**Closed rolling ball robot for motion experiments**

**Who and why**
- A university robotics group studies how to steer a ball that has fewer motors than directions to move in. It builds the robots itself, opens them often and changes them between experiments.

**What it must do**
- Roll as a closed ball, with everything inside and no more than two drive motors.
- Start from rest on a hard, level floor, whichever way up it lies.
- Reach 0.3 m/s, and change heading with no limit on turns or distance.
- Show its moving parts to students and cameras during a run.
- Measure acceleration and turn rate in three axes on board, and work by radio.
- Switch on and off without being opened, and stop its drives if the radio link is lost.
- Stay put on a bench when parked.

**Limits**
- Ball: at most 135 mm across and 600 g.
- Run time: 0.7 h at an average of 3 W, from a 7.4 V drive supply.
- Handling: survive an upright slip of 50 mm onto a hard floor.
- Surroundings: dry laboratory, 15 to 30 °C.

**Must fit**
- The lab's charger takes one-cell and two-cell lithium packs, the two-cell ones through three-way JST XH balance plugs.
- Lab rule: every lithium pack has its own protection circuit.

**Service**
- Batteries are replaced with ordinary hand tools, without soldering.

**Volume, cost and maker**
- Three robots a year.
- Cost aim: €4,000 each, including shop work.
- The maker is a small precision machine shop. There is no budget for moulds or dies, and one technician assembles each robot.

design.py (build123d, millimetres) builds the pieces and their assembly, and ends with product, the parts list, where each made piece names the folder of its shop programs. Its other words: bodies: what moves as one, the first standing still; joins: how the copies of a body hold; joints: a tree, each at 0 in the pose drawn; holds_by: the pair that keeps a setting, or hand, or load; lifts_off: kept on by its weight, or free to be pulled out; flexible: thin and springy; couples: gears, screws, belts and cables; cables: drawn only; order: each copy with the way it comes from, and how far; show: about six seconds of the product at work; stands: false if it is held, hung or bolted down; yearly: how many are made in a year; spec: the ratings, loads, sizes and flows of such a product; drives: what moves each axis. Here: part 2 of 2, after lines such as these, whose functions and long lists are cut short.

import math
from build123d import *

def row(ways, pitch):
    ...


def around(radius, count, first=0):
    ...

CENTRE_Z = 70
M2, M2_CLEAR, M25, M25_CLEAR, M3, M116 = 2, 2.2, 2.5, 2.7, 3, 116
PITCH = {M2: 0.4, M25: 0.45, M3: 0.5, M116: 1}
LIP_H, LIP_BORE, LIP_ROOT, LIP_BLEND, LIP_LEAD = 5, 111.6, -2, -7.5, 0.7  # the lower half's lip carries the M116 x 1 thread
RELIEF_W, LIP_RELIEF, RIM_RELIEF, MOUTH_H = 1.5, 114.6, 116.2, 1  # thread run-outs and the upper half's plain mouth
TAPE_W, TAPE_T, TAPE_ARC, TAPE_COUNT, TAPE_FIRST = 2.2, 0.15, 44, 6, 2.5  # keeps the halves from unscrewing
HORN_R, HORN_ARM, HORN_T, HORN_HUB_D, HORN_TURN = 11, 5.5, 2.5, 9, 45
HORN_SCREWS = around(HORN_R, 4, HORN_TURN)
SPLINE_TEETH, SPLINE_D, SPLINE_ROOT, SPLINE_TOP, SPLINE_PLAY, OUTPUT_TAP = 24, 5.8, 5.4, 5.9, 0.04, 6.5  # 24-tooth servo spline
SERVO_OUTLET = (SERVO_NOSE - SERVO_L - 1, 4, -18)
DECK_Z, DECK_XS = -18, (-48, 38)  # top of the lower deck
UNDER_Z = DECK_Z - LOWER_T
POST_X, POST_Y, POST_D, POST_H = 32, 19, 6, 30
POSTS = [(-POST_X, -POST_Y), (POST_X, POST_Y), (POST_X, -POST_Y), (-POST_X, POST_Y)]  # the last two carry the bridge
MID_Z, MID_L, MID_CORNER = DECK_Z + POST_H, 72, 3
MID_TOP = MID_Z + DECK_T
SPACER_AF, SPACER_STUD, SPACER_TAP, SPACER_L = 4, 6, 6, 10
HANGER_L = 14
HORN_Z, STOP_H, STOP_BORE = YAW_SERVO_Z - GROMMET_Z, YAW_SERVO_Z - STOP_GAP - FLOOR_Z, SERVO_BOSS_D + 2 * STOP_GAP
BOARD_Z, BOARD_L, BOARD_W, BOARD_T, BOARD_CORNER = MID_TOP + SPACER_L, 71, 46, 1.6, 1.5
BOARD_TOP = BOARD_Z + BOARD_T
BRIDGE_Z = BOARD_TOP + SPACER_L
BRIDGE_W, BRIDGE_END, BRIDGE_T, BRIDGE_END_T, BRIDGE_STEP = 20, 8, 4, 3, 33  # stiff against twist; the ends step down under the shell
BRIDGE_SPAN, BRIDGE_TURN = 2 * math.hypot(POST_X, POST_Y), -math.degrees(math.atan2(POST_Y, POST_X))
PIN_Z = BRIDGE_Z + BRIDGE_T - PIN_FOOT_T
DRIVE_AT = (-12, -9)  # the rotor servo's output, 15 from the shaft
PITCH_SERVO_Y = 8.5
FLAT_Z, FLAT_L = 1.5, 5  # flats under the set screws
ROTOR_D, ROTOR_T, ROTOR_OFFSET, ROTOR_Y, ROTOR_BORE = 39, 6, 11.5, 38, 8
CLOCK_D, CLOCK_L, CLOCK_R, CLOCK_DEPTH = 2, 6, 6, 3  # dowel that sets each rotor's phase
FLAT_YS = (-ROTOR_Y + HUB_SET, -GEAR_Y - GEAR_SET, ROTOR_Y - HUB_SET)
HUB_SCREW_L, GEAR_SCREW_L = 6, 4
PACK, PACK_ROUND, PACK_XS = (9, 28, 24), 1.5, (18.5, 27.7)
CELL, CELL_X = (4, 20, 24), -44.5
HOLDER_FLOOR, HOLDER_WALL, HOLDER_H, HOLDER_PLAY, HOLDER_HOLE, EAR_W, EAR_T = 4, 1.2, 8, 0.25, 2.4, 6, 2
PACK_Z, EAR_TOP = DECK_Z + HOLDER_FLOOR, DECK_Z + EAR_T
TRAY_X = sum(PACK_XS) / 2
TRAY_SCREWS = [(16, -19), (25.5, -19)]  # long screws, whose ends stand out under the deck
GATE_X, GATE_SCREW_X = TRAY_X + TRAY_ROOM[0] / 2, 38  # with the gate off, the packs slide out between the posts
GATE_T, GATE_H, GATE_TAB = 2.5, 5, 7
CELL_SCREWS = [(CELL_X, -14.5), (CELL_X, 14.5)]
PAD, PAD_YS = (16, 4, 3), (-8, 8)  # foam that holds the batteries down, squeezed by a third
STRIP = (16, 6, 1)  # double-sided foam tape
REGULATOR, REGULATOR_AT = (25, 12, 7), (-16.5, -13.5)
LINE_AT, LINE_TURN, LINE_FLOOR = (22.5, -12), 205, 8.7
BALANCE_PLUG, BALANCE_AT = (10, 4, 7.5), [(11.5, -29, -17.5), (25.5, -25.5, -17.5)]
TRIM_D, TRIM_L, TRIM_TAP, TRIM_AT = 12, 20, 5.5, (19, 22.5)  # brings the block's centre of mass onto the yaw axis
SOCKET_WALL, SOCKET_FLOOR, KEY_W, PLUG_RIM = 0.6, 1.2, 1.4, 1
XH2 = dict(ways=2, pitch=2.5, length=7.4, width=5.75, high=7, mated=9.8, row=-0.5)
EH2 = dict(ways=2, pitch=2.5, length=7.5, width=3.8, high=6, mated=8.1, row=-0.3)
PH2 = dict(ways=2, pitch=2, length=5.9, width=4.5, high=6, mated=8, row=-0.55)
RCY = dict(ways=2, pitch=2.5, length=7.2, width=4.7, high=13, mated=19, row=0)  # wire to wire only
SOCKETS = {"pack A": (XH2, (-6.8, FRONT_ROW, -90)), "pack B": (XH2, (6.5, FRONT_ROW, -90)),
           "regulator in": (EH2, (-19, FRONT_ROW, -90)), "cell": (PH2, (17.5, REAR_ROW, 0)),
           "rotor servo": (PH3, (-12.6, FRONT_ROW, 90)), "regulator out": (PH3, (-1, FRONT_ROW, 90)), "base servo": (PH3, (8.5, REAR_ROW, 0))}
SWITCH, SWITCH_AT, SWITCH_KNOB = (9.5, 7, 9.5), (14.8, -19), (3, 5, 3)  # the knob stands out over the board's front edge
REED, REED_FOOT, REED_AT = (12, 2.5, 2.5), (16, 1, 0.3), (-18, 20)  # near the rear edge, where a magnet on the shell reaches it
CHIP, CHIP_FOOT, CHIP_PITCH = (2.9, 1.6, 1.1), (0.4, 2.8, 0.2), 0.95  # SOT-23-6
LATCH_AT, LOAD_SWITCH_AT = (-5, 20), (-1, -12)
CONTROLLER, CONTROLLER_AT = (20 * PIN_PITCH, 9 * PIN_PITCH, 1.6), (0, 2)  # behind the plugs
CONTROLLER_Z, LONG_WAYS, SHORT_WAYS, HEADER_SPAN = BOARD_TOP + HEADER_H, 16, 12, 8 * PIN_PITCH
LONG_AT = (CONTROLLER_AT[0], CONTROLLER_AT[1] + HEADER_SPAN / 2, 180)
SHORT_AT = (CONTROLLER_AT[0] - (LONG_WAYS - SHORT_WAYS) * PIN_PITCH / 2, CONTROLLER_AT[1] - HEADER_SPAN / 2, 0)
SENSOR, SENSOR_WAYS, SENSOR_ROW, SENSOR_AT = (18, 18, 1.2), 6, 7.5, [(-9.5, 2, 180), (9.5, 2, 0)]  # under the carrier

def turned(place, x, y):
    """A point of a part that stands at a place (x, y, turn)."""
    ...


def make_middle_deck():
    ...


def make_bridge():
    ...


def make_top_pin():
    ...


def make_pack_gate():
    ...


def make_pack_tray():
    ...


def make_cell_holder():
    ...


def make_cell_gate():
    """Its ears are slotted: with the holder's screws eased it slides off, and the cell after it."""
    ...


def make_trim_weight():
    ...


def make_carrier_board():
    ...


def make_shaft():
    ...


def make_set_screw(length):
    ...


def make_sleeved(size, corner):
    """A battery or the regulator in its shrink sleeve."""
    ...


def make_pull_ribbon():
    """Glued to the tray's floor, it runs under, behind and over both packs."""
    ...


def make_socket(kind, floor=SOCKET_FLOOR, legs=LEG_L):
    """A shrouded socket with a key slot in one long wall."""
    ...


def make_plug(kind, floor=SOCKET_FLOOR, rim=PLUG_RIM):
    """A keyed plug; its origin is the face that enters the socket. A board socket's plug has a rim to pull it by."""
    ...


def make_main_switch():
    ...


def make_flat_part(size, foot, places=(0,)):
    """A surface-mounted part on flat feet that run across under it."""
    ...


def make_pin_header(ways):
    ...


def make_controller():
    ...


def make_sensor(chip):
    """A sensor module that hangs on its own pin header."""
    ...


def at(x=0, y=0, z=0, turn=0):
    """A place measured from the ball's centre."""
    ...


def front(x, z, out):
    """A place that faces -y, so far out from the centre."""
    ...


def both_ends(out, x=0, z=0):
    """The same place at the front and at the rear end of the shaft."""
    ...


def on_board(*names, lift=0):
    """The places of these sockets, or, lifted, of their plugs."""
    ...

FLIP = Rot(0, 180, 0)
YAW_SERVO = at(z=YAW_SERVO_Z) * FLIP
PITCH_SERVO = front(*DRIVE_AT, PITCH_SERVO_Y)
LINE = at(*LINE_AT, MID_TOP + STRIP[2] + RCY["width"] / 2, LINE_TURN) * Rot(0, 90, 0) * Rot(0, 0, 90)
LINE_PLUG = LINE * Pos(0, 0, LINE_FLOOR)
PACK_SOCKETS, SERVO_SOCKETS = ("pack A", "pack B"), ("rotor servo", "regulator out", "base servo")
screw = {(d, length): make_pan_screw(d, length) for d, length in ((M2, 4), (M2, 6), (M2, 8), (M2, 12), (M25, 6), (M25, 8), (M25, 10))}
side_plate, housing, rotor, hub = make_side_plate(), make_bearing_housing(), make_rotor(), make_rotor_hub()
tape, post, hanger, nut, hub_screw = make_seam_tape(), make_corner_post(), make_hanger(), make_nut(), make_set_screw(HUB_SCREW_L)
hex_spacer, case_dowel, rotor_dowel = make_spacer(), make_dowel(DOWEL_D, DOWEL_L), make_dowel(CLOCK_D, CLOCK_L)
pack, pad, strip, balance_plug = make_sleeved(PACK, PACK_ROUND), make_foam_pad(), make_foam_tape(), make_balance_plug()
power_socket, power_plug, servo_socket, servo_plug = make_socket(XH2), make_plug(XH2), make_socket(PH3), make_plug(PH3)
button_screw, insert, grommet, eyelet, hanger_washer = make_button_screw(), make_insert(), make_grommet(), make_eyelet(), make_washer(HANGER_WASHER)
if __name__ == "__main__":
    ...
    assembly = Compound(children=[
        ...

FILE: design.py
        front(0, 0, 0) * make_shaft(),  # Shaft-1
        *[place * hub for place in both_ends(ROTOR_Y)],  # Rotor hub
        *[place * rotor for place in both_ends(ROTOR_Y, z=-ROTOR_OFFSET)],  # Rotor
        *[place * rotor_dowel for place in both_ends(ROTOR_Y + CLOCK_DEPTH - CLOCK_L, z=-CLOCK_R)],  # Rotor dowel
        *[at(0, y, FLAT_Z + HUB_SCREW_L) * hub_screw for y in FLAT_YS[::2]],  # Hub set screw
        at(0, FLAT_YS[1], FLAT_Z + GEAR_SCREW_L) * make_set_screw(GEAR_SCREW_L),  # Gear set screw-1
        *[at(x, y, DECK_Z) * post for x, y in POSTS],  # Corner post
        *[at(x, y, UNDER_Z) * FLIP * screw[M25, 8] for x, y in POSTS],  # Post screw
        at(z=DECK_Z) * make_pack_tray(),  # Pack tray-1
        *[at(x, y, EAR_TOP) * screw[M2, 12] for x, y in TRAY_SCREWS],  # Tray screw
        at(GATE_SCREW_X, 0, PACK_Z) * insert,  # Gate insert-1
        at(z=PACK_Z) * make_pack_gate(),  # Pack gate-1
        at(GATE_SCREW_X, 0, PACK_Z + GATE_H) * screw[M2, 8],  # Gate screw-1
        at(CELL_X, 0, DECK_Z) * make_cell_holder(),  # Cell holder-1
        at(CELL_X, 0, EAR_TOP) * make_cell_gate(),  # Cell gate-1
        *[at(x, y, UNDER_Z) * FLIP * insert for x, y in CELL_SCREWS],  # Holder insert
        *[at(x, y, EAR_TOP + EAR_T) * screw[M2, 8] for x, y in CELL_SCREWS],  # Holder screw
        *[at(x, y, UNDER_Z) * FLIP * nut for x, y in TRAY_SCREWS],  # Nut
        *[at(x, 0, PACK_Z) * pack for x in PACK_XS],  # Drive pack
        at(TRAY_X, 0, PACK_Z) * make_pull_ribbon(),  # Pull ribbon-1
        *[at(*place) * balance_plug for place in BALANCE_AT],  # Balance plug
        at(CELL_X, 0, PACK_Z) * make_sleeved(CELL, 1),  # Logic cell-1
        at(z=MID_Z) * make_middle_deck(),  # Middle deck-1
        at(*TRIM_AT, MID_Z) * make_trim_weight(),  # Trim weight-1
        at(*TRIM_AT, MID_TOP) * screw[M25, 6],  # Trim screw-1
        *[at(TRAY_X, y, MID_Z - PAD[2]) * pad for y in PAD_YS],  # Foam pad
        at(CELL_X, 0, MID_Z - PAD[2], 90) * pad,  # Foam pad-3
        at(*REGULATOR_AT, MID_TOP) * strip,  # Foam tape-1
        at(*LINE_AT, MID_TOP, LINE_TURN) * Pos(STRIP[0] / 2, 0) * strip,  # Foam tape-2
        at(*REGULATOR_AT, MID_TOP + STRIP[2]) * make_sleeved(REGULATOR, 2.5),  # Regulator-1
        LINE * make_socket(RCY, LINE_FLOOR, 0),  # Line socket-1
        LINE_PLUG * make_plug(RCY, LINE_FLOOR, 0),  # Line plug-1
        *[at(x, y, MID_TOP) * hex_spacer for x, y in POSTS],  # Board spacer
        at(z=BOARD_Z) * make_carrier_board(),  # Carrier board-1
        *[at(x, y, BOARD_TOP) * screw[M25, 6] for x, y in POSTS[:2]],  # Board screw
        *[place * power_socket for place in on_board(*PACK_SOCKETS)],  # Power socket
        *[place * power_plug for place in on_board(*PACK_SOCKETS, lift=SOCKET_FLOOR)],  # Power plug
        on_board("regulator in")[0] * make_socket(EH2),  # Regulator socket-1
        on_board("regulator in", lift=SOCKET_FLOOR)[0] * make_plug(EH2),  # Regulator plug-1
        on_board("cell")[0] * make_socket(PH2),  # Cell socket-1
        on_board("cell", lift=SOCKET_FLOOR)[0] * make_plug(PH2),  # Cell plug-1
        *[place * servo_socket for place in on_board(*SERVO_SOCKETS)],  # Servo socket
        *[place * servo_plug for place in on_board(*SERVO_SOCKETS, lift=SOCKET_FLOOR)],  # Servo plug
        at(*SWITCH_AT, BOARD_TOP) * make_main_switch(),  # Main switch-1
        at(*REED_AT, BOARD_TOP) * make_flat_part(REED, REED_FOOT),  # Reed switch-1
        at(*LATCH_AT, BOARD_TOP) * make_flat_part(CHIP, CHIP_FOOT, row(3, CHIP_PITCH)),  # Latch-1
        at(*LOAD_SWITCH_AT, BOARD_TOP) * make_flat_part(CHIP, CHIP_FOOT, row(3, CHIP_PITCH)),  # Load switch-1
        at(*LONG_AT[:2], BOARD_TOP) * make_pin_header(LONG_WAYS),  # Pin header-1
        at(*SHORT_AT[:2], BOARD_TOP) * make_pin_header(SHORT_WAYS),  # Short header-1
        at(*CONTROLLER_AT, CONTROLLER_Z) * make_controller(),  # Controller-1
        at(*SENSOR_AT[0][:2], BOARD_Z, SENSOR_AT[0][2]) * make_sensor((4, 4, 1.5)),  # Accelerometer-1
        at(*SENSOR_AT[1][:2], BOARD_Z, SENSOR_AT[1][2]) * make_sensor((4, 4, 0.9)),  # Gyro-1
        *[at(x, y, BOARD_TOP) * hex_spacer for x, y in POSTS[2:]],  # Bridge spacer
        at(z=BRIDGE_Z, turn=BRIDGE_TURN) * make_bridge(),  # Bridge-1
        *[at(x, y, BRIDGE_Z + BRIDGE_END_T) * button_screw for x, y in POSTS[2:]],  # Bridge screw
        at(z=PIN_Z) * make_top_pin(),  # Top pin-1
        at(z=BRIDGE_Z) * FLIP * screw[M2, 8],  # Pin screw-1
    ])


# ---------------------------------------------------------------- product


def copies(name, *numbers):
    return [f"{name}-{k}" for k in numbers]


def made(material, finish, name):
    return {"folder": name, "material": material, "finish": finish}


def thread(d, start, end, male=False, x=0, y=0):
    return {"male": male, "d": d, "pitch": PITCH[d], "from": [x, y, start], "to": [x, y, end]}


def connector(series, part, colour="#c0281e"):
    return {"bought": f"JST {series} {part}", "material": "PA6", "finish": f"{colour} plastic"}


def put(names, way, travel=30):
    return {"put": [names] if isinstance(names, str) else names, "from": way, "travel": travel}


def lead(colours, start, points, end, d=1.1, twist=0):
    """Wires side by side along a way through the inner block. start, end: place, heading and the step from wire to wire there.

    The colours stand in the order of the pins at the end.
    """
    way = [Vector(p) for p in (start[0], *points, end[0])]
    headings = [Vector(start[1]), *((c - b).normalized() + (b - a).normalized() for a, b, c in zip(way, way[1:], way[2:])), Vector(end[1])]
    steps = [Vector(start[2])]
    for heading in (h.normalized() for h in headings[1:-1]):
        across = (steps[-1] - heading * steps[-1].dot(heading)).normalized()
        steps.append(across.rotate(Axis((0, 0, 0), heading), twist) * d * 1.05)
    facing = math.copysign(1, steps[-1].dot(Vector(end[2])))
    steps = [*(step * facing for step in steps), Vector(end[2])]
    rounded = lambda v: [round(c, 2) for c in v]
    return [{"d": d, "finish": f"{colour} plastic",
             "through": [["block", rounded(p + s * k + Vector(0, 0, CENTRE_Z)), rounded(h.normalized())] for p, h, s in zip(way, headings, steps)]}
            for colour, k in zip(colours, row(len(colours), 1))]


def sleeved(wires, *sleeves):
    """A pair of wires with sleeves, each (colour, diameter, first point, last point)."""
    middle = [[body, [round((a + b) / 2, 2) for a, b in zip(p, q)], heading] for (body, p, heading), (_, q, _) in zip(*(wire["through"] for wire in wires))]
    return [*wires, *({"d": d, "finish": f"{colour} plastic", "through": middle[first:last + 1]} for colour, d, first, last in sleeves)]


def plug_end(name, spare=0):
    """Where a lead meets its plug on the carrier board; the last pins may be spare."""
    kind, place = SOCKETS[name]
    step = Vector(around(kind["pitch"], 1, place[2])[0])
    return Vector(*turned(place, 0, kind["row"]), BOARD_TOP + kind["mated"]) - step * spare / 2, DOWN, step


def unit_end(place, point, heading, step):
    """Where a lead leaves a unit, in that unit's own coordinates."""
    origin = (place * Pos(point)).position
    return origin - Vector(0, 0, CENTRE_Z), *((place * Pos(Vector(point) + v)).position - origin for v in (Vector(heading), Vector(step)))


UP, DOWN, FRONT, REAR, LEFT, RIGHT = [0, 0, 1], [0, 0, -1], [0, -1, 0], [0, 1, 0], [-1, 0, 0], [1, 0, 0]
CENTRE = [0, 0, CENTRE_Z]
POWER, SIGNAL, BALANCE = ("red", "black"), ("black", "red", "dark grey"), ("black", "black", "red")
PACK_FACE, REGULATOR_Z, BALANCE_TOP = -PACK[1] / 2, MID_TOP + STRIP[2] + REGULATOR[2] / 2, BALANCE_AT[0][2] + BALANCE_PLUG[2] - 1
SERVO = ("mini serial-bus servo 30 x 13 x 30, 5 V, 0.30 N m stall, 400 deg/s, endless rotation, 250:1 metal gears, ball bearings, "
         "12-bit magnetic angle sensor read back over the bus")
SPACER = {"bought": f"hex spacer M2.5 x {SPACER_L}, male-female, nickel-plated brass", "material": "brass", "finish": "nickel",
          "threads": [thread(M25, 0, -SPACER_STUD, True), thread(M25, SPACER_L, SPACER_L - SPACER_TAP)]}
BOARD_PAIRS = [(f"{kind} socket-{k}", f"{kind} plug-{k}") for kind, count in (("Power", 2), ("Regulator", 1), ("Cell", 1), ("Servo", 3)) for k in range(1, count + 1)]
BOARD_SOCKETS, BOARD_PLUGS = map(list, zip(*BOARD_PAIRS))
HEADERS = ["Pin header-1", "Short header-1"]
SWITCHING = ["Reed switch-1", "Latch-1", "Load switch-1"]

product = {
    "name": "Spherical rolling robot",
    "yearly": 3,
    "pieces": {
        "Stand": made("acetal (POM)", "black plastic", "stand"),
        "Lower shell": {**made("PC", "clear", "lower_shell"), "threads": [thread(M116, LIP_H, RELIEF_W, True)]},
        "Upper shell": {**made("PC", "clear", "upper_shell"), "threads": [thread(M116, MOUTH_H, LIP_H)]},
        "Seat ring": made("PC", "clear", "seat_ring"),
        "Floor plate": made("aluminium 7075-T6", "gold anodised", "floor_plate"),
        "Stop collar": made("PC", "clear", "stop_collar"),
        "Top disc": made("PC", "clear", "top_disc"),
        "Lower deck": made("PC", "clear", "lower_deck"),
        "Middle deck": made("acrylic", "clear", "middle_deck"),
        "Bridge": made("PC", "clear", "bridge"),
        "Top pin": made("stainless steel 303", "stainless steel", "top_pin"),
        "Side plate": made("aluminium 6061-T6", "black anodised", "side_plate"),
        "Bearing housing": made("aluminium 6061-T6", "aluminium", "bearing_housing"),
        "Gear case": made("acetal (POM)", "black plastic", "gear_case"),
        "Servo gear": made("brass C360", "brass", "servo_gear"),
        "Shaft gear": made("stainless steel 303", "stainless steel", "shaft_gear"),
        "Shaft": made("stainless steel 303", "stainless steel", "shaft"),
        "Rotor hub": made("aluminium 6061-T6", "aluminium", "rotor_hub"),
        "Rotor": made("brass C360", "brass", "rotor"),
        "Trim weight": made("brass C360", "brass", "trim_weight"),
        "Pack tray": made("PETG", "black plastic", "pack_tray"),
        "Pack gate": made("PETG", "black plastic", "pack_gate"),
        "Cell holder": made("PETG", "black plastic", "cell_holder"),
        "Cell gate": made("PETG", "black plastic", "cell_gate"),
        "Foam pad": made("foam", "black foam", "foam_pad"),
        "Carrier board": made("FR4", "#cdbf8f plastic", "carrier_board"),
        "Seam tape": {"bought": "self-adhesive PVC line tape, 2.2 wide", "material": "PVC", "finish": "#1b93c8 plastic", "flexible": True},
        "Pull ribbon": {"bought": "polyester ribbon 10 x 0.2", "material": "fabric", "finish": "white fabric", "flexible": True},
        "Servo case": {"bought": SERVO, "finish": "black plastic", "grams": 20},
        "Servo output": {"bought": SERVO, "finish": "brass", "grams": 2, "threads": [thread(M25, SPLINE_TOP, SPLINE_TOP - OUTPUT_TAP)]},
        "Servo horn": {"bought": "cross horn, four M2 holes on 22, 24-tooth spline", "material": "aluminium", "finish": "aluminium",
                       "threads": [thread(M2, HORN_Z, HORN_Z + HORN_T, x=x, y=y) for x, y in HORN_SCREWS]},
        "Grommet": {"bought": "servo mounting grommet 5.5 x 3.8 for a hole of 4 in 1 mm sheet, 40 Shore A", "material": "rubber", "finish": "black rubber"},
        "Eyelet": {"bought": "servo mounting eyelet 2.8 x 3.4 for M2", "material": "brass", "finish": "brass"},
        "Pivot bearing outer": {"bought": "BEARING 683"},
        "Pivot bearing inner": {"bought": "BEARING 683"},
        "Shaft bearing outer": {"bought": "BEARING 684"},
        "Shaft bearing inner": {"bought": "BEARING 684"},
        # Screws that go into metal have a nylon locking patch; liquid thread locker would craze the clear plastics.
        "Ring screw": {"bought": "ISO7045 M2x4"},
        **{f"{job} screw": {"bought": "ISO7045 M2x6"} for job in ("Horn", "Lug", "Plate")},
        **{f"{job} screw": {"bought": "ISO7045 M2x8"} for job in ("Housing", "Holder", "Gate", "Hanger", "Pin")},
        "Tray screw": {"bought": "ISO7045 M2x12"},
        **{f"{job} screw": {"bought": "ISO7045 M2.5x6"} for job in ("Output", "Trim", "Board")},
        "Post screw": {"bought": "ISO7045 M2.5x8"},
        **{f"{job} screw": {"bought": "ISO7380 M2.5x8"} for job in ("Bridge", "Spline")},
        "Case screw": {"bought": "ISO7045 M2.5x10"},
        "Hub set screw": {"bought": "ISO4026 M3x6"},
        "Gear set screw": {"bought": "ISO4026 M3x4"},
        "Nut": {"bought": "ISO10511 M2"},
        **{f"{job} insert": {"bought": "INSERT M2x3"} for job in ("Gate", "Holder", "Ring")},
        "Hanger washer": {"bought": "ISO7089 M2"},
        "Gear washer": {"bought": "large washer DIN 9021, 2.7 x 8 x 0.8", "material": "steel", "finish": "zinc steel"},
        "Case dowel": {"bought": "ISO2338 2.5x8"},
        "Rotor dowel": {"bought": "ISO2338 2x6"},
        "Corner post": {"bought": "round spacer M2.5 x 30, female-female, black aluminium", "material": "aluminium", "finish": "black anodised",
                        "threads": [thread(M25, 0, SPACER_TAP), thread(M25, POST_H, POST_H - SPACER_TAP)]},
        "Hanger": {"bought": "hex spacer M2 x 14, female-female, aluminium", "material": "aluminium", "finish": "aluminium",
                   "threads": [thread(M2, 0, SPACER_TAP), thread(M2, HANGER_L, HANGER_L - SPACER_TAP)]},
        "Board spacer": SPACER,
        "Bridge spacer": SPACER,
        "Drive pack": {"bought": "LiPo battery 2S 7.4 V 180 mAh 25C with protection and thermistor", "finish": "#1f3f96 plastic", "grams": 13},
        "Logic cell": {"bought": "LiPo battery 1S 3.7 V 160 mAh with protection and thermistor", "finish": "#1f3f96 plastic", "grams": 4.5},
        "Regulator": {"bought": "switching regulator (BEC) 5 V 3 A in a shrink sleeve", "finish": "#1d3468 plastic", "grams": 5},
        "Foam tape": {"bought": "double-sided foam tape 6 x 1", "material": "foam", "finish": "grey foam"},
        "Balance plug": connector("XH", "3-way balance plug", "white"),
        "Power socket": connector("XH", "2-way board socket, 3 A"),
        "Power plug": connector("XH", "2-way plug, 3 A"),
        "Regulator socket": connector("EH", "2-way board socket, 3 A"),
        "Regulator plug": connector("EH", "2-way plug, 3 A"),
        "Cell socket": connector("PH", "2-way board socket, 2 A"),
        "Cell plug": connector("PH", "2-way plug, 2 A"),
        "Line socket": connector("RCY", "2-way line socket, 3 A"),
        "Line plug": connector("RCY", "2-way plug, 3 A"),
        "Servo socket": connector("PH", "3-way board socket, 2 A", "white"),
        "Servo plug": connector("PH", "3-way plug, 2 A", "white"),
        "Main switch": {"bought": "right-angle slide switch, two poles, 12 V 3 A", "finish": "black plastic", "grams": 1.5},
        "Reed switch": {"bought": "surface-mount reed switch, normally open, at most 20 ampere-turns, moulded", "finish": "black plastic", "grams": 0.2},
        "Latch": {"bought": "push-button on/off chip with debounce and latch, starts off, 2.7 to 5.5 V, SOT-23-6", "finish": "black plastic", "grams": 0.02},
        "Load switch": {"bought": "high-side load switch (MOSFET with driver) 5 V 2 A, 3.3 V enable, SOT-23-6", "finish": "black plastic", "grams": 0.02},
        "Pin header": {"bought": "pin header 1 x 16, 2.54 pitch", "finish": "black plastic", "grams": 0.9},
        "Short header": {"bought": "pin header 1 x 12, 2.54 pitch", "finish": "black plastic", "grams": 0.7},
        "Controller": {"bought": "Adafruit Feather 32u4 Bluefruit LE: microcontroller module with 2.4 GHz radio, 3.3 V 8 MHz", "finish": "#16263c plastic", "grams": 5.7},
        "Accelerometer": {"bought": "three-axis accelerometer module ADXL335, 3.3 V", "finish": "#a3221c plastic", "grams": 1.5},
        "Gyro": {"bought": "three-axis rate gyro module ITG-3200, 3.3 V", "finish": "#a3221c plastic", "grams": 1.5},
    },
    "bodies": {
        "stand": ["Stand-1"],
        "shell": [*[f"{name}-1" for name in ("Lower shell", "Upper shell", "Seat ring", "Floor plate", "Stop collar", "Servo horn", "Servo output", "Spline screw", "Top disc", "Pivot bearing outer")],
                  *[c for name in ("Ring insert", "Ring screw") for c in copies(name, 1, 2, 3)],
                  *[c for name in ("Grommet", "Eyelet", "Horn screw") for c in copies(name, 1, 2, 3, 4)], *copies("Seam tape", *range(1, TAPE_COUNT + 1))],
        "block": [*[f"{name}-1" for name in ("Lower deck", "Middle deck", "Gear case", "Pack tray", "Pack gate", "Gate insert", "Gate screw", "Pull ribbon", "Cell holder", "Cell gate", "Logic cell",
                                             "Regulator", "Line socket", "Line plug", "Carrier board", "Main switch", "Controller", "Accelerometer", "Gyro", "Bridge", "Top pin", "Pin screw",
                                             "Pivot bearing inner", "Trim weight", "Trim screw")],
                  *[c for name in ("Servo case", "Hanger", "Hanger washer", "Hanger screw", "Side plate", "Bearing housing", "Shaft bearing outer", "Case dowel", "Case screw", "Tray screw", "Nut",
                                   "Holder insert", "Holder screw", "Drive pack", "Balance plug", "Foam tape", "Board screw", "Bridge spacer", "Bridge screw") for c in copies(name, 1, 2)],
                  *[c for name in ("Lug screw", "Housing screw", "Corner post", "Post screw", "Board spacer") for c in copies(name, 1, 2, 3, 4)],
                  *copies("Foam pad", 1, 2, 3), *copies("Plate screw", *range(1, 9)), *BOARD_SOCKETS, *BOARD_PLUGS, *HEADERS, *SWITCHING],
        "rotors": ["Shaft-1", "Shaft gear-1", "Gear set screw-1", *[c for name in ("Rotor", "Rotor hub", "Hub set screw", "Rotor dowel", "Shaft bearing inner") for c in copies(name, 1, 2)]],
        "servo gear": ["Servo output-2", "Servo gear-1", "Gear washer-1", "Output screw-1"],
    },
    "joins": [
        *[[tape, half, "glue"] for tape in copies("Seam tape", *range(1, TAPE_COUNT + 1)) for half in ("Lower shell-1", "Upper shell-1")],
        ["Seat ring-1", "Lower shell-1", "glue"], ["Top disc-1", "Upper shell-1", "glue"], ["Pivot bearing outer-1", "Top disc-1", "glue"],
        ["Stop collar-1", "Floor plate-1", "glue"], ["Pull ribbon-1", "Pack tray-1", "glue"],
        *[[f"Shaft bearing outer-{k}", f"Bearing housing-{k}", "press"] for k in (1, 2)],
        *[[f"{name}-{k}", f"Rotor-{k}", "glue"] for k in (1, 2) for name in ("Rotor hub", "Rotor dowel")],
        *[[dowel, "Side plate-1", "press"] for dowel in copies("Case dowel", 1, 2)],
        # The inserts are knurled, and melted in with a hot tip
        ["Gate insert-1", "Pack tray-1", "press"], *[[c, "Lower deck-1", "press"] for c in copies("Holder insert", 1, 2)], *[[c, "Seat ring-1", "press"] for c in copies("Ring insert", 1, 2, 3)],
        *[[soft, "Middle deck-1", "glue"] for soft in copies("Foam pad", 1, 2, 3) + copies("Foam tape", 1, 2)],
        ["Regulator-1", "Foam tape-1", "glue"], ["Line socket-1", "Foam tape-2", "glue"],
        *[[part, "Carrier board-1", "solder"] for part in (*BOARD_SOCKETS, *HEADERS, *SWITCHING, "Main switch-1", "Accelerometer-1", "Gyro-1")],
        *[["Controller-1", header, "solder"] for header in HEADERS],
        ["Line plug-1", "Line socket-1", "press"], *[[plug, socket, "press"] for socket, plug in BOARD_PAIRS],
    ],
    "joints": [
        # The ball only lies in its stand. On a floor it turns without limit, moved by its rotors' weight
        {"name": "ball", "type": "ball", "on": "stand", "moves": "shell", "at": CENTRE, "axis": UP, "range": [-360, 360], "lifts_off": True, "holds_by": "load"},
        # Both axes turn without end: the rotors make one turn in the block for each turn of the ball, 377 mm
        {"name": "yaw", "type": "hinge", "on": "shell", "moves": "block", "at": CENTRE, "axis": UP},
        {"name": "pitch", "type": "hinge", "on": "block", "moves": "rotors", "at": CENTRE, "axis": REAR},
        {"name": "servo gear", "type": "hinge", "on": "block", "moves": "servo gear", "at": [DRIVE_AT[0], -PITCH_SERVO_Y, CENTRE_Z + DRIVE_AT[1]], "axis": REAR},
    ],
    "couples": [{"follows": "servo gear", "drive": "pitch", "ratio": -1, "between": ["Servo gear-1", "Shaft gear-1"]}],
    "drives": [
        {"joint": "yaw", "by": ["Servo case-1", "Servo output-1"], "rated": 0.1, "peak": 0.3, "speed": 400},
        {"joint": "pitch", "by": ["Servo case-2", "Servo output-2"], "rated": 0.09, "peak": 0.28, "speed": 400},
    ],
    # Rails: VBAT 7.4 V, 2 A, from both drive packs through a diode each, the fuse and the main switch's first pole to the regulator.
    #   +5V, 2 A, from the regulator through the load switch, which the controller opens on radio timeout or low voltage, to both servos (0.9 A each at stall).
    #   VCELL 3.7 V, 0.05 A, from the logic cell through its own fuse and the switch's second pole to the controller, whose 3.3 V feeds the sensors and the bus buffers.
    # Each servo holds its own motor driver and angle sensor. Its three-wire lead brings ground, +5V and the serial bus, which sets its speed and reads its angle back by its address.
    # The sensors and the controller are soldered to the carrier. No lead crosses a joint.
    # On, off and stop: a magnet held to the closed ball works a reed switch, whose latch switches the 3.3 V; without that the load switch cuts both drives.
    # The ball is closed with the latch off. The main switch, for storage, and the charging plugs are reached with the upper half unscrewed.
    # The 3 W leave through the shell, about 17 K above the room.
    "cables": [
        *lead(POWER, ((PACK_XS[0], PACK_FACE, 8), FRONT, (1.4, 0, 0)), [(18, -23.5, 8.5), (15.5, -29, 14.5), (12.5, -28.5, 22), (9, -26.5, 30.5), (5, -23.5, 39), (1, -21, 43.5), (-4.3, -19, 42.3)], plug_end("pack A"), twist=-26),
        *sleeved(lead(POWER, ((PACK_XS[1] - 1.5, PACK_FACE, 8), FRONT, (1.4, 0, 0)),
                      [(25.5, -22.5, 8.5), (25, -27, 10.5), (24.7, -29, 14), (23.5, -28.5, 24), (21, -26.5, 32.5), (18.5, -23.5, 39.5), (14, -20.5, 44), (8.5, -19, 42)],
                      plug_end("pack B")), ("grey", 3, 2, 3)),
        *lead(BALANCE, ((PACK_XS[0], PACK_FACE, 6), FRONT, (1.2, 0, 0)), [(17.5, -22, 5), (14.5, -27.5, -2)], ((*BALANCE_AT[0][:2], BALANCE_TOP), DOWN, (XH2["pitch"], 0, 0)), 1),
        *lead(BALANCE, ((PACK_XS[1] - 1.5, PACK_FACE, 6), FRONT, (1.2, 0, 0)), [(26, -21, 5.5), (26, -25.5, -1)], ((*BALANCE_AT[1][:2], BALANCE_TOP), DOWN, (XH2["pitch"], 0, 0)), 1),
        *lead(POWER, ((-25, REGULATOR_AT[1] - REGULATOR[1] / 2, REGULATOR_Z), FRONT, (1.4, 0, 0)), [(-25, -24.5, 20.5), (-26.5, -26.5, 27), (-31, -22.5, 35.5), (-28, -20, 41.5), (-22, -19, 42.2)], plug_end("regulator in")),
        *sleeved(lead(POWER[::-1], ((REGULATOR_AT[0] - REGULATOR[0] / 2, -12, REGULATOR_Z), (-1, 0, 0), (0, 1.4, 0)),
                      [(-36, -12, 20), (-38.5, -12, 26.5), (-30.5, -12, 34.5), (-22.5, -12, 42.5), (-13, -12, 47), (-3.5, -14.5, 43)],
                      plug_end("regulator out", 1)), ("black", 3.6, 2, 7)),
        *lead(SIGNAL, unit_end(PITCH_SERVO, SERVO_OUTLET, (-1, 0, 0), (0, 0, 1.3)), [(-40.8, 10.3, -2.6), (-42.3, 13, 4.5), (-41.5, 13, 13.5), (-40.5, 3, 23), (-35.5, -4, 32), (-26.5, -6, 39), (-20, -12.5, 43), (-15, -16.3, 41)], plug_end("rotor servo")),
        *lead(SIGNAL, unit_end(YAW_SERVO, SERVO_OUTLET, (-1, 0, 0), (0, 0, 1.3)), [(31, 9, -25.5), (34, 22.5, -27), (34.5, 30.5, -18), (33, 29.5, 3.5), (35.5, 28, 19), (31, 26.5, 28.5), (23.5, 27, 39), (15.5, 24, 44.5), (11, 21, 42)], plug_end("base servo")),
        *lead(POWER, ((CELL_X, -CELL[1] / 2, 2), FRONT, (1.4, 0, 0)), [(-45, -15.5, -1), (-45, -20.5, 1.5), (-41, -25, 9), (-33, -28, 13), (-19, -27, 15.5), (-5, -24.5, 17.5)], unit_end(LINE, (0, 0, RCY["mated"]), DOWN, (-RCY["pitch"], 0, 0)), 1),
        *lead(POWER, unit_end(LINE, (0, 0, 0), DOWN, (-RCY["pitch"], 0, 0)),
              [(31, -11.5, 17), (38, -14, 18.5), (41, -20, 25), (37, -25.5, 31.5), (30, -27, 30), (27, -27, 23), (26.5, -19.5, 20), (30, -10, 20.5), (36, -2, 17.5), (42.5, 4, 22.5), (44, 7.5, 30.5), (38, 10, 38.5), (30, 12, 44.5), (21.5, 17, 44)],
              plug_end("cell"), 1, twist=50),
    ],
    "order": [
        put("Stand-1", UP),
        *[{"group": f"side {k}", "steps": [
            put(f"Bearing housing-{k}", way), put([f"Shaft bearing outer-{k}", f"Shaft bearing inner-{k}"], way), put(f"Side plate-{k}", back),
            put(copies("Housing screw", 2 * k - 1, 2 * k), way), *dowels]}
          for k, way, back, dowels in ((1, FRONT, REAR, [put(copies("Case dowel", 1, 2), REAR)]), (2, REAR, FRONT, []))],
        *[{"group": f"rotor {k}", "steps": [put(f"Rotor-{k}", UP), put(f"Rotor dowel-{k}", way), put(f"Rotor hub-{k}", way)]} for k, way in ((1, REAR), (2, FRONT))],
        {"group": "shaft", "steps": [put("Shaft-1", FRONT), put("Shaft gear-1", FRONT, 45), put("Gear set screw-1", UP)]},
        {"group": "drive", "steps": [
            put("Gear case-1", FRONT), put(["Servo case-2", "Servo output-2"], REAR), put(copies("Lug screw", 3, 4), REAR),
            put("Servo gear-1", FRONT), put("Gear washer-1", FRONT), put("Output screw-1", FRONT), put("@shaft", FRONT, 75),
            put("@side 1", FRONT, 40), put(copies("Case screw", 1, 2), FRONT), put("@side 2", REAR, 40)]},
        {"group": "tray", "steps": [put("Pack tray-1", UP), put("Gate insert-1", UP), put("Pull ribbon-1", UP)]},
        {"group": "ring", "steps": [put("Seat ring-1", UP), put(copies("Ring insert", 1, 2, 3), UP)]},
        {"group": "floor", "steps": [
            put("Floor plate-1", UP), put("Stop collar-1", UP), put(copies("Grommet", 1, 2, 3, 4), UP), put(copies("Eyelet", 1, 2, 3, 4), UP),
            put("Servo horn-1", DOWN), put(copies("Horn screw", 1, 2, 3, 4), UP), put("Spline screw-1", DOWN)]},
        {"group": "lid", "steps": [
            put("Middle deck-1", UP), put("Trim weight-1", DOWN), put("Trim screw-1", UP), put(copies("Foam pad", 1, 2, 3), DOWN), put(copies("Foam tape", 1, 2), UP), put(["Regulator-1", "Line socket-1"], UP),
            put("Line plug-1", [*around(1, 1, LINE_TURN)[0], 0])]},
        {"group": "carrier", "steps": [
            put("Carrier board-1", UP), put(["Accelerometer-1", "Gyro-1"], DOWN),
            put([*BOARD_SOCKETS, *HEADERS, *SWITCHING, "Main switch-1"], UP), put("Controller-1", UP)]},
        {"group": "pivot", "steps": [put("Bridge-1", UP), put("Top pin-1", UP), put("Pin screw-1", DOWN)]},
        {"group": "dome", "steps": [put("Top disc-1", UP), put(["Pivot bearing outer-1", "Pivot bearing inner-1"], UP), put("Upper shell-1", UP, 70)]},
        {"group": "block", "steps": [
            put("Lower deck-1", UP), put(copies("Holder insert", 1, 2), DOWN), put(copies("Hanger", 1, 2), DOWN), put(copies("Hanger washer", 1, 2), UP), put(copies("Hanger screw", 1, 2), UP),
            put("@drive", UP, 40), put(copies("Plate screw", 1, 2, 3, 4), DOWN), put("@rotor 1", FRONT), put("@rotor 2", REAR), put(copies("Hub set screw", 1, 2), UP),
            put(copies("Corner post", 1, 2, 3, 4), UP), put(copies("Post screw", 1, 2, 3, 4), DOWN),
            put("@tray", UP, 40), put(copies("Tray screw", 1, 2), UP, 45), put(copies("Nut", 1, 2), DOWN),
            put("Cell holder-1", UP, 40), put("Cell gate-1", LEFT), put(copies("Holder screw", 1, 2), UP, 45),
            put(["Servo case-1", "Servo output-1"], DOWN), put(copies("Lug screw", 1, 2), DOWN),
            put("Logic cell-1", UP, 40), put("Drive pack-1", RIGHT), put("Drive pack-2", RIGHT),
            put("Balance plug-1", DOWN), put("Balance plug-2", FRONT), put("Pack gate-1", UP, 40), put("Gate screw-1", UP, 45),
            put("@lid", UP), put(copies("Plate screw", 5, 6, 7, 8), UP), put(copies("Board spacer", 1, 2, 3, 4), UP),
            put("@carrier", UP), put(copies("Board screw", 1, 2), UP), put(copies("Bridge spacer", 1, 2), UP),
            put(BOARD_PLUGS, UP), put("@pivot", UP), put(copies("Bridge screw", 1, 2), UP)]},
        # The spline screw stays captive under the horn. A key through the vent draws the block down onto it, and frees it for service.
        {"group": "robot", "steps": [
            put("Lower shell-1", UP), put("@ring", UP, 70), put("@floor", UP, 70), put(copies("Ring screw", 1, 2, 3), UP, 70), put("@block", UP, 70), put("@dome", UP, 70),
            *[put(f"Seam tape-{k + 1}", [x, y, 0]) for k, (x, y) in enumerate(around(1, TAPE_COUNT, TAPE_FIRST))]]},
        put("@robot", UP, 40),
    ],
    "show": [
        {"move": {"pitch": -50}, "seconds": 0.4},
        {"move": {"pitch": -410, "ball.tilt": 360}, "seconds": 1.8},
        {"move": {"pitch": -360, "yaw": 90}, "seconds": 0.6},
        {"move": {"pitch": -310}, "seconds": 0.4},
        {"move": {"pitch": 50, "ball.lean": -360}, "seconds": 1.8},
        {"move": {"pitch": 0, "yaw": -90, "ball.turn": 50}, "seconds": 1},
    ],
    "stands": True,
    "spec": {"grams": 520, "size": [120, 120, 130], "volts": 7.4, "watts": 3, "run_hours": 0.7,
             "loads": [{"joint": "yaw", "newton_metres": 0.3}, {"joint": "pitch", "newton_metres": 0.28}]},
}
